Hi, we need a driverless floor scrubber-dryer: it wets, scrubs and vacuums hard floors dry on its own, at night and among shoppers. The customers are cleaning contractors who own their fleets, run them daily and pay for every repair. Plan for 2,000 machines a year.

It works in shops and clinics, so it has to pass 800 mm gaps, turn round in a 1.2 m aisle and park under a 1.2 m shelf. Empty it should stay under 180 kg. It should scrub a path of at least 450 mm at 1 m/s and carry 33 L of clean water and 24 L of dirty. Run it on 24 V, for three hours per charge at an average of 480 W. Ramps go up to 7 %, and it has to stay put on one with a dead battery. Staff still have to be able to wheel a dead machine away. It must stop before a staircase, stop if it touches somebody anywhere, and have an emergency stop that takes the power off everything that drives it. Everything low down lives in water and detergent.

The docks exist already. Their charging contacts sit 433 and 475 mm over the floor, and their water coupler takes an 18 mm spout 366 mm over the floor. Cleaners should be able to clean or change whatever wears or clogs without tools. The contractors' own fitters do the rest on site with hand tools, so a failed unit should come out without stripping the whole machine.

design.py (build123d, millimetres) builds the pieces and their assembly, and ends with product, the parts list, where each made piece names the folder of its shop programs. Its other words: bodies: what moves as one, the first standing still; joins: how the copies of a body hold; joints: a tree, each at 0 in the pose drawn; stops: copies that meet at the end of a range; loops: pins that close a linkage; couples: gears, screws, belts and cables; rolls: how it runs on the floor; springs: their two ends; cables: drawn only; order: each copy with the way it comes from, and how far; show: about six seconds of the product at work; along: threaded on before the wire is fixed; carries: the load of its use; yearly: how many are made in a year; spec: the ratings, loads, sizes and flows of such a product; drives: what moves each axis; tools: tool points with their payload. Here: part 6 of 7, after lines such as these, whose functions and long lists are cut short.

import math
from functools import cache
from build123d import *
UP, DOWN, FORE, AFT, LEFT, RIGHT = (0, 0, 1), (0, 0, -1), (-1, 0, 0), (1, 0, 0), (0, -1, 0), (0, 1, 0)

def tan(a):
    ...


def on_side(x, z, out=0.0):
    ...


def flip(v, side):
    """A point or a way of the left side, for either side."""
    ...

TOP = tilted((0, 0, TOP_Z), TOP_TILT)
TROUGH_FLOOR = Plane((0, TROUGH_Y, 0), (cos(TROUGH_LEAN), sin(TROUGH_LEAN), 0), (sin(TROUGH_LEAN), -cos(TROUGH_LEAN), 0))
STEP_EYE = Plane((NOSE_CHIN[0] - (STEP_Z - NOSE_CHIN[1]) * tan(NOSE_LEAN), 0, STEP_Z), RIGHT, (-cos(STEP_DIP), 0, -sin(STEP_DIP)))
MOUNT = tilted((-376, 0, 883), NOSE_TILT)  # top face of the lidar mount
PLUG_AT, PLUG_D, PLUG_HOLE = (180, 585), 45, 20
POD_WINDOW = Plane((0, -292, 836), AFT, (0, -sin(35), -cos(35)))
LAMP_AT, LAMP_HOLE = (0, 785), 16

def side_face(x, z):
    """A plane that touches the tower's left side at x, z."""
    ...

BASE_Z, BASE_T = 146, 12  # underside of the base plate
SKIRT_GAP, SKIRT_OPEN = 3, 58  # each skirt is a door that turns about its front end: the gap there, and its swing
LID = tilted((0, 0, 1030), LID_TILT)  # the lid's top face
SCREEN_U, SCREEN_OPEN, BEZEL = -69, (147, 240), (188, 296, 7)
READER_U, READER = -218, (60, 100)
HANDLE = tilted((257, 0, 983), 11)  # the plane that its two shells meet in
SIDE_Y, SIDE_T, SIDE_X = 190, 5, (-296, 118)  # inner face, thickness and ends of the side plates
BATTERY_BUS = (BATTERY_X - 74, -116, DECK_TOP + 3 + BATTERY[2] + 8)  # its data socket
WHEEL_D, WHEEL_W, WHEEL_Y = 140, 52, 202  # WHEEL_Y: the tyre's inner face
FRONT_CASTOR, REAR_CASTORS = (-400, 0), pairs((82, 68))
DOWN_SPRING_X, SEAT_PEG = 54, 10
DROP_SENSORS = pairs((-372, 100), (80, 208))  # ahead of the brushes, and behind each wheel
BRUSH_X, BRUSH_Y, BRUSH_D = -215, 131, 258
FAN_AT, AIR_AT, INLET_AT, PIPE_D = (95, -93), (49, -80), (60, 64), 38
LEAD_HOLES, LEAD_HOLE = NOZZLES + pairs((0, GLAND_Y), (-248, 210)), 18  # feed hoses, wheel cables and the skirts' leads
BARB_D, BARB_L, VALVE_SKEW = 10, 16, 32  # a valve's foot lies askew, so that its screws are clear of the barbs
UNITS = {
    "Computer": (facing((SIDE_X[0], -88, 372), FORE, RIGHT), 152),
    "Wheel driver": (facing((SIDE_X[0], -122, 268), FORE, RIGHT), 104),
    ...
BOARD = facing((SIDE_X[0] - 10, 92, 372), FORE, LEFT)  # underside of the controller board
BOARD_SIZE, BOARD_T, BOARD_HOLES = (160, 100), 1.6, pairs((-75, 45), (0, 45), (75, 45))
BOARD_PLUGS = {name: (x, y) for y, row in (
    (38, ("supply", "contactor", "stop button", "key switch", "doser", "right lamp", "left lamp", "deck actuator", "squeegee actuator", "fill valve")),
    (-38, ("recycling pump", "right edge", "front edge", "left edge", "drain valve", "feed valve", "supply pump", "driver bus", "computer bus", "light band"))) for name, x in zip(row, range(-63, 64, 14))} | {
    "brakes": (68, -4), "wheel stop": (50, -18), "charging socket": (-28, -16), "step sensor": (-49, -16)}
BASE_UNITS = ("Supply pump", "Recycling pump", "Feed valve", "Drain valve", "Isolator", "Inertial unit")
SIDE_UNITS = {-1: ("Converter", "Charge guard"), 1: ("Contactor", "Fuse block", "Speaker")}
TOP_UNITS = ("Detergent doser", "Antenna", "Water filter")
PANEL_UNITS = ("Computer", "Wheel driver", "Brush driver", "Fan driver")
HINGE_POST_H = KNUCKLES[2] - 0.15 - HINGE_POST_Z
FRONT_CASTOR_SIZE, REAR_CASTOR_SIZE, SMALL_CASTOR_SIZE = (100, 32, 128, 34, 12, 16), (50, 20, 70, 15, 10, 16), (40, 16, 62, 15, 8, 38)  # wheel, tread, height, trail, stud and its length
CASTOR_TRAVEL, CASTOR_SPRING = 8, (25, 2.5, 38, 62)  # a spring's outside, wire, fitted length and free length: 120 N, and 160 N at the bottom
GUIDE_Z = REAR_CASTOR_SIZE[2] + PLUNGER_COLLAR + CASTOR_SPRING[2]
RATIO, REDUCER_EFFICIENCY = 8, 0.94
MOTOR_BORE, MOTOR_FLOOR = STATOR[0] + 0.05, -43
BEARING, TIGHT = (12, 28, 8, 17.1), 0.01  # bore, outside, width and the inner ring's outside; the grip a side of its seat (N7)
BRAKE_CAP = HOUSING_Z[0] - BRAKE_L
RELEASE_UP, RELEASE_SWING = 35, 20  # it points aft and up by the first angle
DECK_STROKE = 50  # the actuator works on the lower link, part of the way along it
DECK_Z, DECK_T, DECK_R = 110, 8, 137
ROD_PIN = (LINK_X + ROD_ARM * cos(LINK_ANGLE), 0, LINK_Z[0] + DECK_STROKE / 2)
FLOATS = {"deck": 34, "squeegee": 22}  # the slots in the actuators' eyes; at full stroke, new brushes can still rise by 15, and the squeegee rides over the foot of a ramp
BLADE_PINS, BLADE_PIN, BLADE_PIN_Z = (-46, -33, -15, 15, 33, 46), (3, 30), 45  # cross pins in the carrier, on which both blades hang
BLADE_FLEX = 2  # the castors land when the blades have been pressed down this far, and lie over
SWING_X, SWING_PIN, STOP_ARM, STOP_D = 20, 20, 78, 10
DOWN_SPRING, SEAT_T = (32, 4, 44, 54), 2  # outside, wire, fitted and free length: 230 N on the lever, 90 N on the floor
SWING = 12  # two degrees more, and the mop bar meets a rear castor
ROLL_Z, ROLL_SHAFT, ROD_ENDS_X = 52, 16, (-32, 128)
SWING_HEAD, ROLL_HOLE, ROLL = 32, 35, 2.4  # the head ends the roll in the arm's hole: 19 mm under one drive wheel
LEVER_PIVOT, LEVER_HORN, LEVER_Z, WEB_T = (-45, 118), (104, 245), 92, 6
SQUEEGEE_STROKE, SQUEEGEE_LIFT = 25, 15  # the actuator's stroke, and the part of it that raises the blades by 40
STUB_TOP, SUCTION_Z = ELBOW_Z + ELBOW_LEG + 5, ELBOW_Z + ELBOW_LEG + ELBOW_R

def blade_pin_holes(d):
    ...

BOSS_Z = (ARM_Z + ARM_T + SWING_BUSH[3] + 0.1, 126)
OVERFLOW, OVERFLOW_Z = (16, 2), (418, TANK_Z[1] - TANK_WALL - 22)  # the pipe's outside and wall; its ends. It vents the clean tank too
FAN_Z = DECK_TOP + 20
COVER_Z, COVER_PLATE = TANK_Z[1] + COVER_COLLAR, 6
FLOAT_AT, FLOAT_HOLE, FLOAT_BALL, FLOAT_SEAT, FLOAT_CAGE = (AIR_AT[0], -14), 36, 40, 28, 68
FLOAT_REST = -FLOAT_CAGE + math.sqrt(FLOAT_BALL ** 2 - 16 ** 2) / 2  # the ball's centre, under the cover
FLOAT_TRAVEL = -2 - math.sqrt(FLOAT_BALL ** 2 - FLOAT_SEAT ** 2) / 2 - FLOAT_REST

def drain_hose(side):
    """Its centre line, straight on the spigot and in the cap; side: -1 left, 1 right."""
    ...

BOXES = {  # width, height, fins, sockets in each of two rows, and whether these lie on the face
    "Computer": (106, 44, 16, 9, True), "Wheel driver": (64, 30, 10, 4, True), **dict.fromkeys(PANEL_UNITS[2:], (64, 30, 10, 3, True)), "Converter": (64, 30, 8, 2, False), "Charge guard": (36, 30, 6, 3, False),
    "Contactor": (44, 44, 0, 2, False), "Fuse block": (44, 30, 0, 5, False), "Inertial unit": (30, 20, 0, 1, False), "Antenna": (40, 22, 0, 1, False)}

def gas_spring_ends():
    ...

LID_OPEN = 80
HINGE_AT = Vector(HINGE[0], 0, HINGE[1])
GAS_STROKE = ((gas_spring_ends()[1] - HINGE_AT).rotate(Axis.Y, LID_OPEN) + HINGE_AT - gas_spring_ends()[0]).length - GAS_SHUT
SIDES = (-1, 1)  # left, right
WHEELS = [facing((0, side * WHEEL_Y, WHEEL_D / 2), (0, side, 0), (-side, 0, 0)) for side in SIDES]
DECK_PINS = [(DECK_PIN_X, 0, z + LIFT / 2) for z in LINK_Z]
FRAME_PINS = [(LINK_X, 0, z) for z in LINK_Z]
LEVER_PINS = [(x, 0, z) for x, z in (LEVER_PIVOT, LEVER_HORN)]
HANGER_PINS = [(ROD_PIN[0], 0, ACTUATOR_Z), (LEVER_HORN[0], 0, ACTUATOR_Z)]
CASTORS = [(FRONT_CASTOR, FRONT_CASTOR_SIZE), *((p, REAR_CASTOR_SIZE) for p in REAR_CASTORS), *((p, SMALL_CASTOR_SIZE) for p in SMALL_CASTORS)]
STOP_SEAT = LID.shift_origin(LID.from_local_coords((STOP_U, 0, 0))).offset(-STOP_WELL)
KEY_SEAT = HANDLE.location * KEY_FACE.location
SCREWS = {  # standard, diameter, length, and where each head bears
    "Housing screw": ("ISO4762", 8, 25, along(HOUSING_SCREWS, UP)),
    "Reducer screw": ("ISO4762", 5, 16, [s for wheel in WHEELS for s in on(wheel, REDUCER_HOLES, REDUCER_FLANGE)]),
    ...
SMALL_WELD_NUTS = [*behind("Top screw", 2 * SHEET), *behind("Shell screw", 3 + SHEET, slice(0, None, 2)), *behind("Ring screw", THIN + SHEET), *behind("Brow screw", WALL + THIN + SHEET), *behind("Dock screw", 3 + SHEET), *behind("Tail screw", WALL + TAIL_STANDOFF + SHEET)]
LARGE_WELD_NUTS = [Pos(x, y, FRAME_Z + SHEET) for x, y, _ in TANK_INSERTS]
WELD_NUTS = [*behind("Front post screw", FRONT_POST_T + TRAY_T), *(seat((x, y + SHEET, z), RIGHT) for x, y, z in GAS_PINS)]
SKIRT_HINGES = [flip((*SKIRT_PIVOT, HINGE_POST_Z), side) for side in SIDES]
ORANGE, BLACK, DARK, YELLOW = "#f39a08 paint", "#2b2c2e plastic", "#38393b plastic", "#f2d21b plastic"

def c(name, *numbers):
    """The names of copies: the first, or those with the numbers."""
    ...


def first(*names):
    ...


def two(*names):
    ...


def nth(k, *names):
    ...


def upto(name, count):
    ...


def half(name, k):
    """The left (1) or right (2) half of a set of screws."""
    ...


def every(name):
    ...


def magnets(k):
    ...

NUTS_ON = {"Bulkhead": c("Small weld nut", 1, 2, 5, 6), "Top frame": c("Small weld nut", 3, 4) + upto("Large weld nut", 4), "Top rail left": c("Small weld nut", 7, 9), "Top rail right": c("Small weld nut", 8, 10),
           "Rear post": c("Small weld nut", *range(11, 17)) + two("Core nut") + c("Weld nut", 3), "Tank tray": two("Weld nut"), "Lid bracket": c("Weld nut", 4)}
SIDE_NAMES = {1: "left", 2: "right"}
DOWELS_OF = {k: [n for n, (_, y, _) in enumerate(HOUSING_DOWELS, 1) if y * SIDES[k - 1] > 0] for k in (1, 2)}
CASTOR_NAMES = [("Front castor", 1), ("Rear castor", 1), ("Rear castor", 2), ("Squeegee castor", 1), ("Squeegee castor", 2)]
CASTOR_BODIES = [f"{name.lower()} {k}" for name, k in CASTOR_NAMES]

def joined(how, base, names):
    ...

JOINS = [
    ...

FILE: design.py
    *[join for k in (1, 2) for join in (*joined("press", f"Motor housing-{k}", c("Housing dowel", *DOWELS_OF[k])), *joined("press", f"Rear castor post-{k}", c("Plunger bush", 2 * k - 1, 2 * k)))],
    ["Spring seat-1", "Lever web-1", "press"], ["Spring seat-2", "Base plate-1", "press"], *joined("press", "Battery-1", first("Pole boot", "Pole fuse")),
    *joined("press", "Deck link-1", c("Link bush", 1, 2, 5, 6, 13, 14)), *joined("press", "Deck link-2", c("Link bush", 3, 4, 7, 8)),
    *joined("press", "Lever cheek-1", c("Link bush", 9, 11)), *joined("press", "Lever cheek-2", c("Link bush", 10, 12)), *joined("press", "Swing boss-1", two("Swing bush")),
    *joined("press", "Blade carrier-1", upto("Carrier insert", 4) + upto("Blade pin", len(BLADE_PINS))), *joined("glue", "Blade carrier-1", two("End seal")), *joined("clamp", "Blade carrier-1", first("Rear blade", "Front blade")),
    *joined("clamp", "Suction elbow-1", first("Squeegee beam", "Elbow clip")), ["Spirit level-1", "Squeegee beam-1", "glue"],
    *joined("weld", "Recovery tank-1", first("Air pipe", "Inlet pipe", "Pickup fitting", "Drain spigot")), ["Pickup strainer-1", "Pickup fitting-1", "press"], *joined("weld", "Clean tank-1", c("Drain spigot", 2) + first("Overflow pipe")),
    *joined("weld", "Clean tank-1", upto("Tank fitting", 3)), ["Filler strainer-1", "Clean tank-1", "rests"], ["Filler cap-1", "Filler strainer-1", "press"],
    *joined("glue", "Tank cover-1", first("Tank gasket", "Pipe seal", "Deflector")), *joined("press", "Tank cover-1", first("Float cage", "HEPA filter") + two("Well nut")), ["Hood gasket-1", "Filter hood-1", "glue"],
    ["Debris basket-1", "Inlet pipe-1", "rests"], ["Hose cuff-1", "Inlet pipe-1", "press"], *joined("press", "Fan housing-1", first("Muffler", "Fan duct")), ["Fan duct-1", "Air pipe-1", "press"], *joined("press", "Exhaust duct-1", first("Muffler", "Rear shell left")),
    *joined("weld", "Clean tank-1", two("Tank insert")), *joined("weld", "Recovery tank-1", c("Tank insert", 3, 4) + two("Cover insert")), ["Level sensor-1", "Clean tank-1", "press"], ["Level sensor-2", "Recovery tank-1", "press"],
    *[join for k, hose_ in ((1, "Waste hose-1"), (2, "Clean hose-1")) for join in (*joined("clamp", hose_, nth(k, "Drain spigot", "Hose clip")), [f"Drain cap-{k}", hose_, "press"])],
    *joined("press", "Base plate-1", upto("Base bush", len(LEAD_HOLES)) + first("Large base bush") + upto("Drop sensor", len(DROP_SENSORS))), *joined("press", "Top frame-1", two("Top bush")), *joined("press", "Electronics panel-1", two("Edge trim")), *joined("press", "Rear post-1", upto("Post bush", 3)), ["Nose bush-1", "Front post-1", "press"],
    ["Battery pad-1", "Base plate-1", "glue"], ["Socket flap-1", "Charging socket-1", "press"], ["Step sensor-1", "Sensor nose-1", "glue"],
    *[join for k in (1, 2) for join in ([*nth(k, "Foot grommet", "Foot lug"), "snap"], [*nth(k, "Foot stud", "Foot grommet"), "snap"], [f"Badge magnet-{k}", "Badge plate-1", "glue"], [*nth(k, "Badge magnet", "Front screw"), "magnet"])],
    *joined("glue", "Bumper-1", first("Front sensing edge") + two("Bumper camera")),
    *[join for k, side in SIDE_NAMES.items() for join in (
        *joined("glue", f"Side skirt {side}-1", [f"{side.title()} sensing edge-1", f"Skirt grip-{k}"]), [f"Shell plug-{k}", f"Rear shell {side}-1", "snap"],
        [f"Arch trim {side}-1", f"Rear shell {side}-1", "glue"], [f"{side.title()} window trim-1", f"Side plate {side}-1", "press"], [f"Light band-{k}", f"Light strip-{k}", "glue"],
        [f"Side lamp-{k}", f"Side panel {side}-1", "snap"], [f"Surround camera-{k}", f"Side pod {side}-1", "glue"], ["Service flap-1", f"Side panel {side}-1", "snap"])],
    ["Surround camera-3", "Rear brow-1", "glue"], ["Grommet-1", "Rear post-1", "press"], *joined("glue", "Top ring-1", two("Light strip")), *joined("glue", "Lid-1", first("Lid grip", "Reader window", "Card reader")),
]


def hinge(name, on, moves, at, axis, **more):
    return {"name": name, "type": "hinge", "on": on, "moves": moves, "at": list(at), "axis": list(axis), **more}


def slide(name, on, moves, at, axis, stroke, **more):
    return {**hinge(name, on, moves, at, axis, range=stroke, **more), "type": "slide"}


def castor_joints(body, place, size):
    (x, y), on = place, {SMALL_CASTOR_SIZE: "squeegee", REAR_CASTOR_SIZE: f"{body} plunger"}.get(size, "frame")
    clear = BLADE_FLEX * (size is SMALL_CASTOR_SIZE)
    sprung = [slide(f"{body} spring", "frame", on, (x, y, GUIDE_Z), UP, [0, CASTOR_TRAVEL])] if size is REAR_CASTOR_SIZE else []
    return [*sprung, hinge(f"{body} swivel", on, f"{body} fork", (x, y, clear + size[2] - 7), UP), hinge(f"{body} roll", f"{body} fork", f"{body} wheel", (x + size[3], y, clear + size[0] / 2), LEFT)]


GAS_FOOT_AT, GAS_HEAD_AT = gas_spring_ends()
GAS = ["Gas spring rod-1", "Gas spring tube-1"]
JOINTS = [
    *[hinge(f"{side} wheel", "frame", f"{side} wheel", WHEELS[k - 1].offset(WHEEL_W / 2).origin, LEFT) for k, side in SIDE_NAMES.items()],
    *[hinge(f"{side} rotor", "frame", f"{side} rotor", WHEELS[k - 1].offset(MOTOR_FLOOR - BEARING[2] / 2).origin, LEFT) for k, side in SIDE_NAMES.items()],
    *[hinge(f"{side} brake release", "frame", f"{side} brake lever", WHEELS[k - 1].offset(BRAKE_CAP + 3).origin, RIGHT, range=[0, RELEASE_SWING], holds_by=nth(k, "Brake lever", "Brake body")) for k, side in SIDE_NAMES.items()],
    *[hinge(f"{side} skirt", "frame", f"{side} skirt", SKIRT_HINGES[k - 1] + Vector(0, 0, HINGE_POST_H / 2), (0, 0, SIDES[k - 1]), range=[0, SKIRT_OPEN], holds_by=nth(k, "Skirt magnet", "Skirt catch")) for k, side in SIDE_NAMES.items()],
    hinge("lower link", "frame", "lower link", FRAME_PINS[0], RIGHT),
    hinge("upper link", "frame", "upper link", FRAME_PINS[1], RIGHT),
    hinge("deck", "upper link", "deck", DECK_PINS[1], RIGHT),
    hinge("deck actuator", "frame", "deck actuator", HANGER_PINS[0], RIGHT),
    slide("deck lift", "deck actuator", "deck rod", ROD_PIN, DOWN, [0, DECK_STROKE]),
    slide("deck float", "deck rod", "deck pin", ROD_PIN, UP, [0, FLOATS["deck"]], after={"deck lift": DECK_STROKE}, holds_by="load"),  # the floor lifts the deck in the slot
    *[hinge(f"{side} brush", "deck", f"{side} brush", (BRUSH_X, SIDES[k - 1] * BRUSH_Y, DECK_Z + DECK_T), UP) for k, side in SIDE_NAMES.items()],
    hinge("lever", "frame", "lever", LEVER_PINS[0], RIGHT),
    hinge("squeegee actuator", "frame", "squeegee actuator", HANGER_PINS[1], RIGHT),
    slide("squeegee lift", "squeegee actuator", "squeegee rod", LEVER_PINS[1], UP, [SQUEEGEE_LIFT - SQUEEGEE_STROKE, SQUEEGEE_LIFT]),
    slide("squeegee float", "squeegee rod", "squeegee pin", LEVER_PINS[1], UP, [0, FLOATS["squeegee"]], after={"squeegee lift": SQUEEGEE_LIFT - SQUEEGEE_STROKE}, holds_by="load"),
    hinge("squeegee swing", "lever", "swing pin", (SWING_X, 0, sum(BOSS_Z) / 2), UP, range=[-SWING, SWING], holds_by="load"),
    hinge("squeegee roll", "swing pin", "squeegee", (ROD_ENDS_X[1], 0, ROLL_Z), AFT, range=[-ROLL, ROLL], after={"squeegee lift": SQUEEGEE_LIFT, "squeegee float": 0}, holds_by="load"),
    *[joint for body, castor_ in zip(CASTOR_BODIES, CASTORS) for joint in castor_joints(body, *castor_)],
    hinge("fan", "frame", "fan", (*FAN_AT, FAN_Z + 40), UP),
    slide("float", "frame", "float", (*FLOAT_AT, COVER_Z + FLOAT_REST), UP, [0, FLOAT_TRAVEL], holds_by="load"),
    hinge("lid", "frame", "lid", HINGE_AT, RIGHT, range=[0, LID_OPEN], holds_by=GAS),
    hinge("gas spring", "frame", "gas tube", GAS_FOOT_AT, RIGHT),
    {**hinge("gas rod", "gas tube", "gas rod", GAS_HEAD_AT, (GAS_HEAD_AT - GAS_FOOT_AT).normalized()), "type": "slide", "range": [0, GAS_STROKE]},
    slide("stop button", "lid", "stop button", STOP_SEAT.origin, -LID.z_dir, [0, 4], holds_by=first("Stop button head", "Stop button body")),
]

LOOPS = [{"between": list(bodies), "at": list(at), "axis": list(RIGHT)} for *bodies, at in (
    ("lower link", "deck", DECK_PINS[0]), ("deck pin", "lower link", ROD_PIN), ("squeegee pin", "lever", LEVER_PINS[1]), ("gas rod", "lid", GAS_HEAD_AT))]

STOPS = [
    *[{"joint": "squeegee swing", "at": side * SWING, "between": first("Swing stop", "Lever web")} for side in SIDES],
    *[{"joint": "squeegee roll", "at": side * ROLL, "between": first("Swing arm", "Swing pin")} for side in SIDES],
    *[{"joint": f"{side} brake release", "at": at, "between": nth(k, "Brake lever", "Brake body")} for k, side in SIDE_NAMES.items() for at in (0, RELEASE_SWING)],
    {"joint": "lid", "at": 0, "between": first("Lid", "Top ring")}, {"joint": "lid", "at": LID_OPEN, "between": GAS},
    *[{"joint": f"{side} skirt", "at": 0, "between": nth(k, "Skirt magnet", "Skirt catch")} for k, side in SIDE_NAMES.items()],
    *[{"joint": f"{side} skirt", "at": SKIRT_OPEN, "between": first(f"Side skirt {side}", "Base plate")} for side in SIDE_NAMES.values()],
    *[{"joint": f"rear castor {k} spring", "at": at, "between": nth(k, stop, "Rear castor post")} for k in (1, 2) for at, stop in ((0, "Plunger clip"), (CASTOR_TRAVEL, "Castor plunger"))],
    *[{"joint": f"{name.lower()} float", "at": at, "between": [f"Link pin-{k}", f"{name} actuator rod-1"]} for name, k in (("Deck", 7), ("Squeegee", 6)) for at in (0, FLOATS[name.lower()])],
    *[{"joint": "float", "at": at, "between": first("Float ball", "Float cage")} for at in (0, FLOAT_TRAVEL)],
    {"joint": "stop button", "at": 4, "between": first("Stop button head", "Stop button body")},
]

SPRINGS = [
    *[{"copy": f"Castor spring-{k}", "from": ["frame", [*p, GUIDE_Z]], "to": [f"rear castor {k} plunger", [*p, GUIDE_Z - CASTOR_SPRING[2]]]} for k, p in enumerate(REAR_CASTORS, 1)],
    {"copy": "Down spring-1", "from": ["frame", [DOWN_SPRING_X, 0, BASE_Z - SEAT_T]], "to": ["lever", [DOWN_SPRING_X, 0, LEVER_Z + WEB_T + SEAT_T]]},
]

COUPLES = [{"follows": f"{side} rotor", "drive": f"{side} wheel", "ratio": RATIO, "between": nth(k, "Reducer input", "Reducer output"), "unit": True} for k, side in SIDE_NAMES.items()]

# Without current, the two brakes hold 2 x 2 N m x 8 / 70 mm = 457 N at the floor: 190 kg stop from 1.2 m/s in 0.3 m, and an 8 % ramp asks 149 N.
# With a full waste tank, 135 N m hold the nose down. So the wheel driver speeds up by 0.5 m/s2 at most (31 N m) and backs at 0.3 m/s at most, from which the brakes lift the nose by 3 mm.
MOTOR_TORQUE = (1.25, 3.2)  # rated and peak, N m
DRIVES = [
    *[{"joint": f"{side} wheel", "by": nth(k, "Wheel stator", "Wheel rotor"), **{name: round(torque * RATIO * REDUCER_EFFICIENCY, 1) for name, torque in zip(("rated", "peak"), MOTOR_TORQUE)}, "speed": 980, "brake": True} for k, side in SIDE_NAMES.items()],
    *[{"joint": f"{side} brush", "by": nth(k, "Brush gearmotor case", "Brush gearmotor shaft"), "rated": 5.3, "peak": 12, "speed": 1620} for k, side in SIDE_NAMES.items()],
    *[{"joint": f"{name.lower()} lift", "by": first(f"{name} actuator housing", f"{name} actuator rod"), "rated": 750, "peak": 750, "speed": 10, "brake": True} for name in ("Deck", "Squeegee")],  # their screws lock themselves
    {"joint": "fan", "by": first("Fan housing", "Fan rotor"), "rated": 0.07, "peak": 0.2, "speed": 120000},
]


# ---------------------------------------------------------------- order of assembly
def put(names, way=None, travel=60):
    return {"put": names, "from": list(way), "travel": travel} if way else {"put": names}


def lead_in(names, *moves):
    return {"put": names, "path": [list(move) for move in moves]}


def group(name, *steps_):
    return {"group": name, "steps": list(steps_)}


def screw_in(name, names=None):
    """One step for each way that the screws point."""
    _, _, length, seats = SCREWS[name]
    ways = {}
    for copy, (_, way) in zip(every(name), seats):
        if names is None or copy in names:
            ways.setdefault(tuple(round(v, 4) for v in way), []).append(copy)
    return [put(copies, way, length + 12) for way, copies in ways.items()]


def pin_in(pin, clip, travel):
    return [put(pin, LEFT, travel), put(clip, AFT, 18)]


def castor_in(name, k):
    return put(nth(k, f"{name} stem", f"{name} fork", f"{name} wheel"), DOWN)


def wheel_steps(k):
    """Each drive is built on the bench, and goes up under the base plate onto its dowels."""
    wheel, (brake_key, reducer_key) = WHEELS[k - 1], c("Rotor key", 2 * k - 1, 2 * k)
    out, inward = wheel.z_dir, -wheel.z_dir
    return [
        group(f"rotor {k}", put(c("Rotor shaft", k)), put(c("Wheel rotor", k), out), put(c("Encoder ring", k), inward), put([reducer_key], wheel.x_dir, 10)),
        group(f"reducer {k}", put(nth(k, "Reducer case", "Reducer input", "Reducer output")), put(c("Reducer seal", k), inward, 20)),
        group(f"tyre {k}", put(c("Wheel hub", k)), {"put": c("Tyre", k), "in_place": "poured"}),
        group(f"drive {k}", put(c("Motor housing", k)), put(c("Housing dowel", *DOWELS_OF[k]) + c("Cable gland", k), UP), put(nth(k, "Rotor bearing inner ring", "Rotor bearing outer ring"), out), put(c("Encoder board", k), out), put(c("Wheel stator", k), out),
              put([f"@rotor {k}"], out, 90), put(c("Rotor circlip", k), inward, 30), put([brake_key], wheel.x_dir, 10), put(nth(k, "Brake body", "Brake disc", "Brake lever"), inward, 90), *screw_in("Brake screw", half("Brake screw", k)),
              put([f"@reducer {k}"], out), *screw_in("Reducer screw", half("Reducer screw", k)), put([f"@tyre {k}"], out), *screw_in("Output screw", half("Output screw", k)), put(c("Wheel cover", k), out), *screw_in("Wheel screw", half("Wheel screw", k))),
        put([f"@drive {k}"], DOWN, 150)]


def skirt_steps(k):
    side, out = SIDE_NAMES[k], (0, SIDES[k - 1], 0)
    return [group(f"{side} skirt", put([f"Side skirt {side}-1"]), put([f"{side.title()} sensing edge-1"], out), put(c("Skirt grip", k), out), put(c("Skirt magnet", k), -Vector(out))), put([f"@{side} skirt"], out, 120),
            put(c("Skirt pin", k), DOWN, 100), put(c("Skirt clip", k), AFT, 16)]


def panel_steps(k):
    side, s = SIDE_NAMES[k], SIDES[k - 1]
    return [
        group(f"{side} pod", put([f"Side pod {side}-1"]), lead_in(c("Surround camera", k), flip(POD_WINDOW.z_dir, s) * -8, (0, -s * 60, 0))),
        group(f"{side} panel", put([f"Side panel {side}-1"]), put([f"@{side} pod"], (0, s, 0)), *screw_in("Pod screw", half("Pod screw", k)), put(c("Side lamp", k), flip(side_face(*LAMP_AT).z_dir, s))),
        put([f"@{side} panel"], (0, s, 0), 300), *screw_in("Panel screw", half("Panel screw", k))]


def shell_steps(k):
    side, s = SIDE_NAMES[k], SIDES[k - 1]
    floor = flip(TROUGH_FLOOR.z_dir, s)
    charger = [put(first("Charging socket"), floor), put(first("Socket nut"), -floor), put(first("Socket flap"), floor)] if k == 1 else []
    sensors = [put(first("Docking sensor", "Rear sonar"), RIGHT)] if k == 1 else []
    return [
        group(f"{side} shell", put([f"Rear shell {side}-1"]), put(c("Hose holder", *range(3 * k - 2, 3 * k + 1)), floor), *screw_in("Holder screw", half("Holder screw", k)), put(c("Shell plug", k), flip(side_face(*PLUG_AT).z_dir, s)), *charger, *sensors,
              put(first(f"Arch trim {side}"), (0.4, 0, -0.9), 30)),
        put([f"@{side} shell"], (0, s, 0), 330), *screw_in("Shell screw", half("Shell screw", k))]


def nuts_on(host):
    """One step for each nut that is welded onto this piece."""
    seats = {"Small weld nut": SMALL_WELD_NUTS, "Weld nut": WELD_NUTS, "Large weld nut": LARGE_WELD_NUTS}
    return [put([name], Plane(seats[kind][int(k) - 1]).z_dir if kind in seats else FORE, 12) for name in NUTS_ON[host] for kind, k in [name.split("-")]]


def unit_steps(*names):
    return [put(first(name), UNITS[name][0].z_dir) for name in names]


ORDER = [
    # the welded chassis and its wheels
    put(first("Base plate")), put(first("Side plate left", "Side plate right"), UP), put(first("Electronics panel"), FORE, 160),
    put(two("Shell lug", "Foot lug", "Door lug", "Link bracket", "Battery stop"), UP), put(first("Front castor post") + two("Lever bracket", "Rear castor post", "Skirt catch", "Skirt hinge lug"), DOWN), put(two("Skirt hinge post"), DOWN),
    put(c("Skirt rest", 1), LEFT), put(c("Skirt rest", 2), RIGHT),
    put(upto("Base bush", len(LEAD_HOLES)) + first("Large base bush") + upto("Drop sensor", len(DROP_SENSORS)), UP, 20), put(two("Foot grommet"), FORE, 20), put(two("Edge trim"), AFT, 20), put(first("Left window trim"), LEFT, 20), put(first("Right window trim"), RIGHT, 20),
    put(c("Plunger bush", 1, 3) + c("Spring seat", 2), DOWN, 20), put(c("Plunger bush", 2, 4), UP, 20), put(first("Rear door"), AFT), *screw_in("Door screw"),
    *wheel_steps(1), *wheel_steps(2), *screw_in("Housing screw"),
    put(two("Castor spring"), DOWN), put(two("Castor plunger"), DOWN, 100), put(two("Plunger clip"), FORE, 20), *[castor_in(*name) for name in CASTOR_NAMES[:3]],
    # brush deck
    group("deck", put(first("Deck plate")), put(two("Deck tower", "Nozzle"), UP), put(two("Splash skirt"), DOWN)), put(["@deck"], DOWN, 280),
    *[step for k, bushes in ((1, (1, 5, 13)), (2, (3, 7))) for step in (
        group(f"link {k}", put(c("Deck link", k)), put(c("Link bush", *bushes), RIGHT, 20), put(c("Link bush", *(n + 1 for n in bushes)), LEFT, 20)), put([f"@link {k}"], UP, 270))],
    put(first("Deck actuator housing", "Deck actuator rod"), UP, 120), *pin_in(c("Link pin", 1, 3), c("Pin clip", 1, 3), 80), *pin_in(c("Link pin", 2, 4), c("Pin clip", 2, 4), 80), put(c("Link pin", 7), LEFT, 80), put(c("Pin clip", 7), UP, 18),
    *[put(nth(k, "Brush gearmotor case", "Brush gearmotor shaft"), UP, 360) for k in (1, 2)], *screw_in("Motor screw"),
    put(two("Brush hub"), DOWN), put(two("Hub washer"), DOWN), *screw_in("Hub screw"), *screw_in("Brush screw"), put(magnets(1) + magnets(2), DOWN), *[put(nth(k, "Brush disc", "Brush bristles"), DOWN, 100) for k in (1, 2)],
    # squeegee
    group("lever", put(first("Lever web")), put(first("Swing boss") + two("Lever cheek"), UP), put(c("Swing bush", 1), DOWN), put(c("Swing bush", 2) + c("Spring seat", 1), UP), put(c("Link bush", 9, 11), RIGHT, 20), put(c("Link bush", 10, 12), LEFT, 20)),
    group("swing pin", put(first("Swing pin")), put(first("Roll shaft"), AFT, 90), put(nth(1, "Rod end body", "Rod end ball"), FORE, 30), put(nth(2, "Rod end body", "Rod end ball"), AFT, 30), put(two("Pitch nut"), UP, 35)),
    group("arm", put(first("Swing arm")), put(first("Swing stop"), UP), put(["@swing pin"], DOWN, 70), put(c("Pitch nut", 3, 4), UP, 20),
          *[step for k in (1, 2) for step in (group(f"castor {k}", put(castor_in("Squeegee castor", k)["put"]), put(c("Castor nut", k), UP)), put([f"@castor {k}"], DOWN))], put(c("Castor nut", 3, 4), UP),
          put(two("Bar spacer"), DOWN), put(first("Mop bar"), DOWN), *screw_in("Bar screw"), put(two("Bar nut"), UP), put(first("Mop"), DOWN), put(two("Mop knob"), UP),
          put(["@lever"], UP), put(first("Swing washer"), UP), put(first("Swing clip"), FORE, 30), put(first("Down spring"), UP)),
    put(["@arm"], DOWN, 260), *pin_in(c("Link pin", 5), c("Pin clip", 5), 80), put(first("Squeegee actuator housing", "Squeegee actuator rod"), UP), *pin_in(c("Link pin", 6), c("Pin clip", 6), 80),
    group("carrier", put(first("Blade carrier")), put(upto("Carrier insert", 4), UP), put(first("Rear blade"), AFT), put(first("Front blade"), FORE), put(two("End seal"), DOWN),
          *[put(c("Blade pin", k), -Vector(way), 40) for k, (_, way, _, _) in enumerate(blade_pin_holes(0), 1)]),
    group("beam", put(first("Squeegee beam")), put(["@carrier"], DOWN, 70), put(first("End cap left", "End cap right", "Spirit level"), UP), put(two("Cap knob"), UP), put(two("Knob spring"), UP), put(two("Blade knob"), UP, 70)),
    group("elbow", put(first("Suction elbow")), put(first("Elbow clip"), DOWN)),
    put(["@beam"], DOWN, 140), put(two("Beam knob"), UP), put(["@elbow"], UP),
    # battery, electrics, pumps and fan
    put(first("Battery pad"), UP, 300), put(first("Battery"), UP, 300), put(first("Battery strap"), UP, 300), *screw_in("Strap screw"), put(first("Pole boot", "Pole fuse"), UP),
    *unit_steps(*BASE_UNITS, "2D lidar"), *unit_steps(*PANEL_UNITS),
    *[lead_in([name], (0, 0, 75), (0, math.copysign(140, at.Y), 0)) if abs(at.Y) > SIDE_Y else put([name], UP, 22) for name, (at, _) in zip(every("Base unit screw"), SCREWS["Base unit screw"][3])],
    put(upto("Board standoff", len(BOARD_HOLES)), FORE), put(first("Controller board"), FORE), *screw_in("Board screw"),
    put(upto("Fan damper", 3), UP), put(first("Fan housing", "Fan rotor"), UP, 270), *[put([name], UP, 300) for name in every("Fan screw")], put(first("Muffler"), LEFT, 90), put(first("Exhaust duct"), LEFT, 120), put(first("Fan duct"), UP, 130),
    # tanks and the upper frame
    group("tray", put(first("Tank tray")), put(first("Bulkhead"), UP), put(upto("Actuator hanger", 4), DOWN), *nuts_on("Tank tray"), *nuts_on("Bulkhead")), put(["@tray"], UP), *screw_in("Tray screw"), *pin_in(two("Hanger pin"), c("Pin clip", 8, 9), 45),
    *unit_steps(*SIDE_UNITS[-1], *SIDE_UNITS[1]), *screw_in("Wall unit screw"),
    group("clean tank", put(first("Clean tank")), put(first("Tank fitting") + c("Drain spigot", 2), DOWN), put(first("Overflow pipe"), DOWN, 400), put(two("Tank insert") + c("Tank fitting", 2, 3), UP)), lead_in(["@clean tank"], (0, 0, 34), (-460, 0, 0)),
    group("recovery tank", put(first("Recovery tank")), put(first("Air pipe", "Inlet pipe"), DOWN, 420), put(first("Pickup fitting", "Drain spigot"), DOWN), put(c("Tank insert", 3, 4) + two("Cover insert"), UP)),
    put(["@recovery tank"], UP, 460), lead_in(first("Hose cuff"), (0, 0, -30), (140, 0, 0)), lead_in(c("Hose clip", 1), (0, 0, -60), (-60, 0, 0), (0, -200, 0)), lead_in(c("Hose clip", 2), (0, 0, -60), (0, 200, 0)),
    group("lidar", put(first("Lidar mount")), put(first("3D lidar"), -MOUNT.z_dir, 80), put(c("Lidar screw", 1, 2), MOUNT.z_dir), put(first("Lidar guard"), MOUNT.z_dir), put(c("Lidar screw", 3, 4), MOUNT.z_dir)),
    group("nose", put(first("Sensor nose")), put(first("Step sensor"), STEP_EYE.z_dir, 25), put(["@lidar"], MOUNT.z_dir), *screw_in("Mount screw")),
    group("front post", put(first("Front post")), put(first("Nose bush"), AFT), put(first("Nose camera"), FORE), *screw_in("Camera screw"), put(["@nose"], FORE, 100), *screw_in("Nose screw")), put(["@front post"], FORE, 200), *screw_in("Front post screw"),
    group("rear post", put(first("Rear post")), *nuts_on("Rear post"), put(first("Grommet") + upto("Post bush", 3), FORE), put(two("Tail standoff"), AFT), *unit_steps("Service port"), *screw_in("Port screw")), put(["@rear post"], UP, 800), *screw_in("Rear post screw"),
    group("fill valve", put(first("Fill valve")), put(first("Port washer"), AFT)), lead_in(["@fill valve"], (-9, 0, 0), (0, 300, 0)), put(first("Fill stub"), AFT),
    group("top frame", put(first("Top frame")), put(first("Top rail left", "Top rail right"), UP), *nuts_on("Top frame"), *nuts_on("Top rail left"), *nuts_on("Top rail right"), put(two("Top bush"), UP, 20)), lead_in(["@top frame"], (0, 0, 30), (-8, 0, 0), (0, 0, 190)), *screw_in("Top screw"),
    put(upto("Tank sleeve", 4), UP, 35), *screw_in("Tank screw"), put(first("Pickup strainer"), UP, 420),
    *unit_steps(*TOP_UNITS), *screw_in("Top unit screw"), put(two("Level sensor"), UP, 390), put(first("Filler strainer"), UP, 100), put(first("Filler cap"), UP), put(first("Debris basket"), UP, 200),
    group("hood", put(first("Filter hood")), put(first("Hood gasket"), DOWN)),
    group("tank cover", put(first("Tank cover")), put(first("Tank gasket", "Pipe seal", "Deflector"), DOWN), put(first("Float cage", "Float ball"), DOWN), put(two("Well nut") + first("HEPA filter"), UP), put(["@hood"], UP), put(two("Hood knob"), UP)),
    put(["@tank cover"], UP, 200), put(two("Cover knob"), UP),
    # covers
    group("dock", put(first("Dock carrier")), put(two("Dock strip"), AFT), *screw_in("Strip screw"), put(upto("Strip sleeve", 4), FORE), put(two("Ring lug", "Strip washer"), FORE), put(upto("Strip nut", 4), FORE)), put(["@dock"], AFT), *screw_in("Dock screw"),
    group("bumper", put(first("Bumper")), put(first("Front sensing edge"), FORE), put(two("Bumper camera"), DOWN, 130)), put(["@bumper"], FORE, 220), *screw_in("Bumper screw"),
    group("front shell", put(first("Front shell")), put(two("Foot stud"), AFT, 30)), put(["@front shell"], FORE, 400), *screw_in("Front screw"),
    group("badge", put(first("Badge plate")), put(two("Badge magnet"), AFT, 20)), put(["@badge"], FORE),
    *panel_steps(1), *panel_steps(2), *shell_steps(1), *shell_steps(2), *screw_in("Tail screw"), *skirt_steps(1), *skirt_steps(2),
    {"put": first("Waste hose", "Clean hose"), "in_place": "threaded"},  # they are clamped on first, and each shell is threaded over its hose
    *[lead_in(c("Drain cap", k), (drain_hose(side) % 1) * 16.5, flip(TROUGH_FLOOR.z_dir, side) * 100) for k, side in zip((1, 2), SIDES)],
    group("brow", put(first("Rear brow")), put(c("Surround camera", 3), FORE)), put(["@brow"], AFT), *screw_in("Brow screw"), put(first("Service flap"), AFT),
    # lid and handle
    put(first("Top ring"), TOP.z_dir, 120), *screw_in("Ring screw"), put(two("Light strip"), TOP.z_dir), put(two("Light band"), TOP.z_dir),
    put(first("Gas spring tube", "Gas spring rod"), UP, 200), put(c("Shoulder screw", 1), LEFT, 30),
    group("lid bracket", put(first("Lid bracket")), *nuts_on("Lid bracket")),
    group("lid", put(first("Lid")), put(first("Lid grip"), -LID.x_dir, 90), put(first("Reader window"), LID.z_dir), put(first("Card reader"), -LID.z_dir), put(first("Touchscreen"), -LID.z_dir, 100), *screw_in("Screen screw"),
          put(first("Stop button body", "Stop button head", "Stop button collar"), LID.z_dir), put(first("Stop button nut"), -LID.z_dir), put(["@lid bracket"], -LID.z_dir, 100), *screw_in("Bracket screw"), put(first("Lid liner"), -LID.z_dir, 100), *screw_in("Liner screw")),
    put(["@lid"], UP, 150), *pin_in(first("Hinge pin"), first("Hinge clip"), 160),
    lead_in(c("Shoulder screw", 2), (0, -40, 0), (0, 0, 990 - GAS_HEAD_AT.Z), (200, 0, 0)),  # it is driven with the lid raised
    put(first("Handle core"), AFT, 200), *screw_in("Core bolt"),
    group("key switch", put(first("Handle bottom")), put(first("Key switch", "Key ring") + two("Key"), Plane(KEY_SEAT).z_dir), lead_in(first("Key switch nut"), Plane(KEY_SEAT).z_dir * -21, HANDLE.z_dir * 70)),
    lead_in(["@key switch"], HANDLE.z_dir * -7, (200, 0, 0)), lead_in(first("Handle top"), HANDLE.z_dir * 5.5, HANDLE.x_dir * 200), *screw_in("Handle screw"),
]


BLACK_LEAD, RED_LEAD, GREY_LEAD, WATER = "black rubber", "#b3261e rubber", "#6a6c70 rubber", "#b9c6cc rubber"
HOSE_WALL = 2  # the water hoses are pushed over their barbs and over the overflow pipe
WATER_HOSE, OVERFLOW_HOSE = BARB_D + 2 * HOSE_WALL, OVERFLOW[0] + 2 * HOSE_WALL
TETHER = [(70, 552, -6), (92, 562, 16), (112, 524, 18), (84, 484, 18), (42, 482, 18), (26, 503, 8)]  # x, z and the height over the tower's side
WHEEL_CORES = [(4, (0, -168.5, 112), (0, -168.5, 103)), (2, (3, -161.5, 112), (3, -161.5, 95)), (2, (0, -162, 112), (0, -162, 99.5), (0, -147, 99.5))]  # to stator, encoder and brake, on the left
READER_LEAD = [(SCREEN_U - SCREEN_OPEN[0] / 2 - 4, 0, -7), (READER_U + 20, 0, -7)]  # about the lid


def lead(d, finish, *corners, radius=3.3):
    """Straight legs with a bend of so many diameters at each corner; a corner that moves names its body first, or the two bodies that it lies between."""
    bodies, points = [p[:-3] or ["frame"] for p in corners], [Vector(*p[-3:]) for p in corners]
    legs = [b - a for a, b in zip(points, points[1:])]
    reach = [0, *(radius * d * tan(a.get_angle(b) / 2) for a, b in zip(legs, legs[1:])), 0]
    room = [min(1, 0.96 * leg.length / (a + b + 1e-9)) for leg, a, b in zip(legs, reach, reach[1:])]
    stations = [(0, 0, legs[0])] + [(k, side * reach[k] * min(room[k - 1:k + 1]), legs[k - (side < 0)]) for k in range(1, len(legs)) for side in (-1, 1)] + [(-1, 0, legs[-1])]
    return {"d": d, "finish": finish, "through": [[bodies[k][-(s > 0)], list(points[k] + leg.normalized() * s), list(leg.normalized())] for k, s, leg in stations]}


def leaving(point, way, run):
    """The first two corners of a lead."""
    return [tuple(point), tuple(Vector(point) + Vector(way) * run)]


def plug(name, run):
    return leaving(BOARD.from_local_coords((*BOARD_PLUGS[name], BOARD_T)), BOARD.z_dir, run)


def jack(name, k, row, run):
    """Socket k of a bought unit, in the row on the plus (1) or minus (-1) side of its own y."""
    (plane, spacing), (width, height, _, sockets, on_face) = UNITS[name], BOXES[name]
    x = (spacing - 20) / sockets * (k - (sockets - 1) / 2)
    if on_face:
        return leaving(plane.from_local_coords((x, row * (width / 2 - 7), height + 2)), plane.z_dir, run)
    return leaving(plane.from_local_coords((x, row * (width / 2 + 4), 12)), plane.y_dir * row, run)

# Supply rails
#   24 V, 100 A: the battery (24 V, 60 Ah), through the fuse on its plus pole and the isolator, to the fuse block's live bar. Every branch has its own fuse there.
#   28.8 V, 30 A: the dock strips or the charging socket, through the charge guard, whose diodes leave the bare strips dead, and a 40 A fuse to the live bar.
#   24 V, 100 A, switched: the contactor (120 A), to the wheel, brush and fan drivers (fuses of 50, 40 and 20 A for peaks of 2 x 22, 2 x 18 and 18 A) and, by its auxiliary contact, to the controller board's outputs.
#   12 V, 12 A: the converter (15 A fuse), which stays on after a stop; to the computer. Its fused 24 V outlet, 8 A, feeds the controller board, which makes its own 5 V and 3.3 V.
#   12 V and 5 V, 3 A: the computer's sockets, to the lidars, cameras, sonar, docking sensor, speaker, service port and touchscreen, each by its data cable; the card reader hangs on the touchscreen.
#   Two CAN chains from the computer feed and read the level sensors, and the inertial unit with the four drop sensors, which watch the floor when it turns or backs.
#   With the key off, the computer sleeps. The level sensors end a fill at the dock, and stop the scrubbing at an empty or a full tank.
# Drivers
#   Wheel motors with their encoders: the wheel driver, by one cable through each gland (3 x 2.5 mm2, with cores for encoder and brake). Brush motors: the brush driver. Suction motor: the fan driver.
#   Brakes, 2 x 15 W: an output of the board on the switched rail, so they close at every loss of it. Without current, their levers release them; a lever's switch reports to the wheel driver.
#   To be led by its handle, the machine stays switched on: the wheel driver holds it to a walking pace and brakes it at rest, and every stop works.
#   Actuators: two bridges on the board. Pumps, valves, doser and lamps: its low-side switches. Light strips: its data output. A CAN bus in a cable of its own joins computer, board, drivers, charge guard and battery.
#   The battery reports its charge, current and temperature on it. The charge guard reports a voltage on either input, and the controller then holds the wheels.
# Stop circuits, with no chip in them
#   Emergency stop: the feed and the return of the contactor's coil both run through the key switch, the stop button and the charging socket, so a short between the two channels blows their fuse.
#   The button, or a plug in the socket, takes the power off every drive and drops the brakes. The controller can open the return too. The key's sprung position resets the contactor.
#   Protective stop: two channels run through the step sensor and the three sensing edges to the wheel driver's safe-stop input. It brakes at once, lets the machine creep back from what it met, and resets when they close.
# Hoses are drawn up to their barbs and cuffs; their clips, the tee in the feed line, the plugs and the ties that hold the harness to the frame are left out
CABLES = [
    lead(34, BLACK_LEAD, ("squeegee", 260, 0, SUCTION_Z), ("squeegee", "lever", 216, 0, SUCTION_Z), (162, 4, 154), (124, 52, 252), (60, 64, 353), (60, 64, 386)),  # suction hose
    lead(WATER_HOSE, WATER, (-105, -160, 418), (-105, -160, 409), (-77, -208, 277), (-90, -211, 230), (-90, -211, 224)),  # clean tank to supply pump
    lead(WATER_HOSE, WATER, (-126, -212, 175), (-133, -212, 175), (-147, -218, 175), (-154, -218, 175)),  # supply pump to feed valve
    lead(WATER_HOSE, WATER, (-220, -218, 175), (-262, -218, 175), (-269, -152, 182), (-277, -48, 186), (-282, -45, 281), ("deck", -276, -143, 281), (-287, -131, 173), ("deck", -287, -131, 139)),  # feed valve to left brush, with a loop for the deck's travel
    lead(WATER_HOSE, WATER, (-270, -112, 182), (-310, -60, 178), (-320, 15, 185), (-282, 44, 212), (-273, 52, 279), ("deck", -275, 140, 279), (-287, 131, 174), ("deck", -287, 131, 139)),  # on from a tee to the right brush, with an arch for the same
    lead(WATER_HOSE, WATER, (8, -48, 418), (8, -48, 380), (-14, 101, 385), (-37, 164, 383), (-90, 211, 233), (-90, 211, 224)),  # recovery tank to recycling pump
    lead(WATER_HOSE, WATER, (-90, 233, 224), (-90, 233, 233), (-74, 240, 269), (-66, 239, 466), (-71, 182, 825), (-76, 185, 900), (-61, 109, 893), (-61, 100, 893)),  # recycling pump to filter
    lead(WATER_HOSE, WATER, (-82, -50, 908), (-120, -50, 908), (-120, -50, 866)),  # filter to clean tank
    lead(WATER_HOSE, WATER, (-39, 100, 893), (-39, 113, 893), (-67, 198, 894), (-72, 197, 831), (-68, 222, 705), (-90, 254, 502), (-146, 249, 300), (-126, 243, 234), (-104, 218, 175), (-154, 218, 175)),  # filter to drain valve
    lead(WATER_HOSE, WATER, (-220, 218, 175), (-224, 218, 175), (-251, 215, 180), (-277, 258, 169), (-255, 269, 145), (-249, 270, 138)),  # drain valve to the floor
    lead(WATER_HOSE, WATER, (153, 0, 396), (153, 0, 427), (93, -73, 426), (66, -119, 416), (-40, -139, 377), (-67, -232, 362), (-67, -251, 745), (-81, -196, 840), (-23, -194, 907), (-108, -143, 927), (-108, -143, 866)),  # fill valve to the top of the clean tank
    lead(OVERFLOW_HOSE, WATER, (-152, 172, 418), (-152, 172, 408), (-170, 174, 175), (-170, 174, 140)),  # overflow to the floor
    lead(4, WATER, (-150, 60, 875), (-150, 57, 875), (-120, -32, 880), (-120, -45, 880)),  # detergent, into the filtered water
    lead(8, RED_LEAD, (-107, 104, 388), (-107, 115, 388), (-134, 153, 363), (-141, 211, 270), (-146, 246, 203), (-146, 246, 196)),  # pole fuse to isolator
    lead(8, RED_LEAD, (-170, 246, 196), (-170, 246, 207), *jack("Fuse block", 4, 1, 11)[::-1]),  # isolator to the live bar
    lead(8, BLACK_LEAD, (-107, -76, 383), (-107, -73, 383), (-135, 156, 385), (-136, 204, 371), *jack("Fuse block", 4, -1, 10)[::-1]),  # battery to the minus bar
    lead(8, RED_LEAD, *jack("Fuse block", 1, -1, 3), *jack("Contactor", 0, 1, 3)[::-1]),  # live bar to contactor
    lead(8, RED_LEAD, *jack("Contactor", 1, 1, 3), *jack("Fuse block", 2, -1, 3)[::-1]),  # contactor to the switched bar
    lead(11, BLACK_LEAD, *jack("Fuse block", 1, 1, 49), (-264, 194, 178), (-365, 18, 244), (-375, -73, 274), *jack("Wheel driver", 1, -1, 25)[::-1]),  # wheel driver, 50 A fuse, 2 x 6 mm2
    lead(10, BLACK_LEAD, *jack("Fuse block", 0, 1, 25), (-303, 230, 223), (-331, 212, 234), (-370, 32, 290), *jack("Brush driver", 1, -1, 15)[::-1]),  # brush driver, 40 A fuse, 2 x 6 mm2
    lead(8, BLACK_LEAD, *jack("Fuse block", 0, -1, 14), (-293, 201, 345), (-356, 176, 325), *jack("Fan driver", 2, -1, 23)[::-1]),  # fan driver, 20 A fuse, 2 x 2.5 mm2
    lead(7, BLACK_LEAD, *jack("Fuse block", 3, -1, 4), (-194, 207, 379), (-197, 202, 404), (-201, 183, 417), (-222, 3, 431), *jack("Converter", 1, 1, 21)[::-1]),  # converter, 15 A fuse, 2 x 1.5 mm2
    lead(6, RED_LEAD, *jack("Charge guard", 0, -1, 12), (-292, -201, 223), (-304, -184, 216), (-299, 5, 184), (-252, 181, 182), (-234, 200, 197), *jack("Fuse block", 3, 1, 7)[::-1]),  # charge guard, 40 A fuse, 6 mm2
    lead(10, BLACK_LEAD, *jack("Wheel driver", 0, 1, 32), (-360, -179, 191), (-324, -185, 186), (-171, -179, 253), (0, -167, 173), (0, -167, 112)),  # left wheel: motor, encoder and brake
    lead(10, BLACK_LEAD, *jack("Wheel driver", 3, 1, 36), (-354, 40, 205), (-193, 69, 181), (-144, 134, 181), (0, 167, 186), (0, 167, 112)),  # right wheel: motor, encoder and brake
    lead(7, BLACK_LEAD, *jack("Brush driver", 0, 1, 21), (-356, -48, 265), (-319, -69, 295), (-286, -74, 313), (-262, -90, 380), ("deck", -237, -131, 380), ("deck", -237, -131, 320)),  # left brush motor, with a bight for the deck's travel
    lead(7, BLACK_LEAD, *jack("Brush driver", 2, 1, 17), (-353, 46, 263), (-336, 60, 282), (-284, 80, 317), (-262, 90, 380), ("deck", -237, 131, 380), ("deck", -237, 131, 320)),  # right brush motor, with the same
    lead(6, BLACK_LEAD, *jack("Fan driver", 1, 1, 18), (-351, 49, 222), (-310, -21, 214), (-189, -84, 212), (-106, -163, 213), (95, -150, 215), (95, -132, 215)),  # suction motor
    lead(6, RED_LEAD, (221.4, 43, 475), (221.4, 37, 475), (180, -60, 427), (-77, -214, 317), (-181, -218, 248), (-210, -211, 236), *jack("Charge guard", 1, -1, 11)[::-1]),  # upper dock strip to charge guard
    lead(6, BLACK_LEAD, (221.4, -43, 433), (221.4, -7, 433), (194, -30, 411), (177, -64, 404), (49, -55, 388), (-90, -90, 383), (-93, -90, 383)),  # lower dock strip to battery minus
    lead(6, RED_LEAD, (-126.1, -246.2, 228), (-126.1, -234.2, 228), (-154, -207, 226), *jack("Charge guard", 2, -1, 14)[::-1]),  # charging socket, plus
    lead(6, BLACK_LEAD, (-126.1, -246.2, 218), (-126.1, -230.2, 218), (-129, -176, 304), (-112, -135, 376), (-107, -113, 383), (-107, -104, 383)),  # charging socket, minus
    lead(5, BLACK_LEAD, *jack("Converter", 0, -1, 16), (-357, -185, 303), *jack("Computer", 0, 1, 17)[::-1]),  # computer supply
    lead(5, BLACK_LEAD, *jack("Converter", 1, -1, 16), (-294, -224, 301), (-348, 51, 312), *plug("supply", 14)[::-1]),  # board supply
    lead(5, BLACK_LEAD, *jack("Contactor", 0, -1, 12), (-296, 198, 426), (-327, 159, 418), *plug("contactor", 11)[::-1]),  # contactor coil and its switched rail
    lead(4, BLACK_LEAD, *plug("brakes", 8), (-347, -20, 339), *jack("Wheel driver", 1, 1, 13)[::-1]),  # brakes: their cores go on in the wheel cables
    lead(4, BLACK_LEAD, *plug("wheel stop", 9), (-345, -6, 325), *jack("Wheel driver", 2, 1, 13)[::-1]),  # safe stop of the wheel driver
    lead(4, GREY_LEAD, *plug("driver bus", 10), *jack("Fan driver", 1, -1, 19)[::-1]),  # bus to the fan driver
    lead(4, GREY_LEAD, *jack("Fan driver", 0, -1, 13), *jack("Brush driver", 2, -1, 13)[::-1]),  # on to the brush driver
    lead(4, GREY_LEAD, *jack("Brush driver", 0, -1, 19), *jack("Wheel driver", 3, -1, 21)[::-1]),  # on to the wheel driver
    lead(3, GREY_LEAD, *jack("Wheel driver", 0, -1, 12), (-327, -218, 304), *jack("Charge guard", 1, 1, 11)[::-1]),  # on to the charge guard
    lead(3, GREY_LEAD, *jack("Charge guard", 2, 1, 6), (-145, -199, 351), (-128, -126, 392), *leaving(BATTERY_BUS, UP, 6)[::-1]),  # on to the battery
    lead(4, GREY_LEAD, *plug("computer bus", 11), *jack("Computer", 8, 1, 24)[::-1]),  # bus to the computer
    lead(5, BLACK_LEAD, *plug("deck actuator", 14), (-336, 54, 313), (-286, 32, 310), ("deck actuator", -277, 0, 386), ("deck actuator", -262.3, 0, 386)),  # deck actuator
    lead(5, BLACK_LEAD, *plug("squeegee actuator", 19), (-312, 51, 316), (-291, 52, 312), (-81, 14, 410), ("squeegee actuator", 38, 0, 386), ("squeegee actuator", 45, 0, 386)),  # squeegee actuator
    lead(4, BLACK_LEAD, *plug("supply pump", 24), (-324, 44, 317), (-142, -130, 261), (-37, -222, 224), (-37, -222, 205)),  # supply pump
    lead(4, BLACK_LEAD, *plug("recycling pump", 8), (-323, 170, 333), (-266, 233, 311), (-37, 222, 214), (-37, 222, 205)),  # recycling pump
    lead(4, BLACK_LEAD, *plug("feed valve", 25), (-361, -73, 290), (-322, -191, 276), (-218, -222, 241), (-187, -218, 221), (-187, -218, 214)),  # feed valve
    lead(4, BLACK_LEAD, *plug("drain valve", 16), (-326, 167, 317), (-280, 214, 260), (-187, 218, 223), (-187, 218, 214)),  # drain valve
    lead(4, BLACK_LEAD, *plug("fill valve", 10), (-338, 28, 326), (-294, 22, 314), (-105, 34, 407), (153, 46, 366), (153, 32, 366)),  # fill valve
    lead(4, BLACK_LEAD, *plug("doser", 3), (-366, 109, 432), (-297, 116, 849), (-199, 105, 873), (-185, 105, 873)),  # detergent doser
    lead(3, BLACK_LEAD, *plug("left lamp", 6), (-381, 13, 434), (-332, -112, 530), (-202, -235, 648), (-4.6, -241.8, 783.2), (-4.6, -251.8, 783.2)),  # left lamp
    lead(3, BLACK_LEAD, *plug("right lamp", 18), (-362, 131, 430), (-226, 238, 600), (-4.6, 241.8, 783.2), (-4.6, 251.8, 783.2)),  # right lamp
    lead(4, BLACK_LEAD, *plug("left edge", 27), (-383, -31, 241), (-334, -140, 195), (-293, -198, 184), (-251, -206, 163), (-248, -210, 130), (-268, -250, 127), ("left skirt", -266, -274, 116), ("left skirt", -164, -293, 69), ("left skirt", -154, -301, 67), ("left skirt", -150, -309, 65.5), ("left skirt", -150, -313, 65.5)),  # left sensing edge, by way of the hinge
    lead(4, BLACK_LEAD, *plug("right edge", 15), (-311, 219, 258), (-282, 230, 224), (-246, 205, 145), (-248, 210, 130), (-268, 250, 127), ("right skirt", -266, 274, 116), ("right skirt", -184, 286, 80), ("right skirt", -156, 299, 68), ("right skirt", -150, 308, 65.5), ("right skirt", -150, 313, 65.5)),  # right sensing edge, by way of the hinge
    lead(4, BLACK_LEAD, *plug("front edge", 10), (-336, 99, 283), (-311, 1, 153), (-343, 21, 127), (-476, 120, 65.5), (-482, 120, 65.5)),  # front sensing edge
    lead(3, BLACK_LEAD, *plug("step sensor", 5), (-367, 108, 427), (-346, 42, 636), (-346, 0, 776), (-355.6, 0, 776)),  # step sensor
    lead(3, BLACK_LEAD, *plug("light band", 17), (-374, 104, 447), (-197, 229, 745), (-66, 226, 939), (-68, 226.5, 944.7)),  # right light strip
    lead(3, BLACK_LEAD, *plug("light band", 6), (-380, -39, 432), (-300, -151, 623), (-199, -227, 773), (-66, -226, 939), (-68, -226.5, 944.7)),  # left light strip
    lead(5, BLACK_LEAD, *plug("stop button", 16), (-328, 162, 406), (-286, 209, 400), (32, 227, 428), (66, 228, 446), (146, 175, 583), (156, 101, 834), (124, 58, 870), (150, 20, 893), (164, 26, 1000), ("lid", 128, 22, 1000), ("lid", 138, 20, 922), ("lid", 103.8, 0, 922), ("lid", 89.6, 0, 991.2)),  # stop button, both channels, with a bight for the lid's swing
    lead(4, BLACK_LEAD, *plug("key switch", 13), (-321, 178, 427), (-290, 207, 419), (95, 199, 427), (152, 145, 616), (164, 87, 820), (131, 60, 867), (152.2, 0, 939.3), (226.2, 0, 939.3)),  # key switch
    lead(3, BLACK_LEAD, *plug("charging socket", 7), (-340, 54, 334), (-304, -19, 316), (-204, -80, 293), (-179, -100, 286), (-149, -164, 259), (-132.6, -223, 223), (-132.6, -247.4, 223)),  # contacts of the charging socket
    lead(5, GREY_LEAD, *jack("Computer", 8, -1, 19), (-347, -5, 337), (-316, -18, 309), (-293, -25, 306), (-113, -34, 391), (28, -48, 390), (150, -65, 422), (155, -82, 819), (128, -58, 897), (163, -35, 971), (164, -28, 1000), ("lid", 128, -30, 1000), ("lid", 138, -30, 922), ("lid", 100, -33, 922), ("lid", 48, -32, 969), ("lid", 32, -30, 1024), ("lid", 10.7, -30, 1020)),  # touchscreen, with a bight for the lid's swing
    lead(4, GREY_LEAD, *jack("Computer", 7, 1, 38), (-338, 0, 176), (-355, 0, 176)),  # 2D lidar
    lead(3, GREY_LEAD, *jack("Computer", 4, 1, 22), (-322, -1, 149), (-331, -10, 139), (-441, -131, 121), (-441, -131, 132)),  # left bumper camera
    lead(3, GREY_LEAD, *jack("Computer", 5, 1, 15), (-342, -10, 222), (-320, 6, 129), (-441, 131, 122), (-441, 131, 132)),  # right bumper camera
    lead(3, GREY_LEAD, *jack("Computer", 0, -1, 13), (-344, -164, 458), (-216, -232, 643), (-3, -249, 841), (0, -287.1, 858), (0, -287.1, 843)),  # left surround camera
    lead(3, GREY_LEAD, *jack("Computer", 7, -1, 5), (-384, -4, 438), (-309, 145, 543), (-230, 231, 627), (-2, 252, 844), (0, 287.1, 857), (0, 287.1, 843)),  # right surround camera
    lead(5, GREY_LEAD, *jack("Computer", 2, -1, 16), (-364, -113, 442), (-328, -62, 654), (-323, -15, 799), (-348, 0, 850), (-349.2, 0, 852.3)),  # 3D lidar
    lead(4, GREY_LEAD, *jack("Computer", 3, -1, 10), (-373, -104, 443), (-319, -55, 718), (-319, 0, 796), (-339, 0, 796)),  # nose camera
    lead(3, GREY_LEAD, *jack("Computer", 4, -1, 30), (-370, -110, 432), (-268, -85, 432), (151, 12, 431), (171, 0, 828), (216, 0, 828)),  # rear surround camera
    lead(3, GREY_LEAD, *jack("Computer", 1, 1, 9), (-352, -119, 317), (-287, -87, 316), (-33, -68, 421), (75, -36, 420), (148, -4, 429), (172, 0, 600), (215, 0, 600)),  # docking sensor
    lead(3, GREY_LEAD, *jack("Computer", 2, 1, 8), (-354, -102, 316), (-281, -81, 317), (-131, -21, 388), (147, -44, 422), (171.3, 0, 702), (207.3, 0, 702)),  # rear sonar
    lead(3, GREY_LEAD, *jack("Computer", 1, -1, 20), (-230, -187, 851), *jack("Antenna", 0, -1, 6)[::-1]),  # antenna
    lead(3, GREY_LEAD, *jack("Computer", 5, -1, 12), (-375, -77, 436), (-308, -68, 852), (-228, -62, 870), (-228, -62, 858)),  # level sensor of the clean tank
    lead(3, GREY_LEAD, (-228, -70, 858), (-228, -70, 867), (-40, -148, 895), (48, -178, 865), (48, -178, 858)),  # on to that of the recovery tank
    lead(3, GREY_LEAD, *jack("Computer", 6, -1, 14), (-338, -9, 432), (-292, -20, 432), (64, -110, 387), (150, -117, 434), (173, -69, 825), (184, -51, 886), (189, -10, 910), (190, 0, 902), (190, 0, 897)),  # service port
    lead(3, GREY_LEAD, *jack("Computer", 6, 1, 3), (-356, -58, 319), (-349, -52, 306), (-320, -38, 315), (-140, 131, 280), (36, 198, 259), (82, 207, 269), (82, 207, 277)),  # speaker
    lead(3, GREY_LEAD, *jack("Computer", 3, 1, 20), (-358, -123, 316), (-267, -96, 301), (-206, -81, 286), (-124, -141, 225), (-80, -158, 183), *jack("Inertial unit", 0, -1, 6)[::-1]),  # inertial unit
    lead(3, GREY_LEAD, *jack("Inertial unit", 0, 1, 6), (-185, -185, 162), (-278, -185, 162), (-335, -104, 161.5), (-361.4, -104, 161.5)),  # on to the front left drop sensor
    lead(3, GREY_LEAD, (-361.4, -96, 161.5), (-334, -96, 161.5), (-334, 96, 161.5), (-361.4, 96, 161.5)),  # front right
    lead(3, GREY_LEAD, (-361.4, 104, 161.5), (-335, 104, 161.5), (-278, 184, 162), (-130, 187, 186), (80, 204, 176), (80, 204, 164)),  # rear right
    lead(3, GREY_LEAD, (80, 212, 164), (80, 212, 171), (123, 197, 188), (125, -195, 170), (80, -208, 175), (80, -208, 164)),  # rear left
    *[lead(d, BLACK_LEAD, *(tuple(flip(p, side)) for p in points)) for side in SIDES for d, *points in WHEEL_CORES],  # each wheel cable parts under its gland
    lead(3, GREY_LEAD, *(("lid", *LID.from_local_coords(p)) for p in READER_LEAD)),  # card reader, from the touchscreen
    *[lead(5, YELLOW, *(tuple(flip(on_side(x, z, out), side)) for x, z, out in TETHER), radius=9) for side in SIDES],  # the drain caps' tethers
]
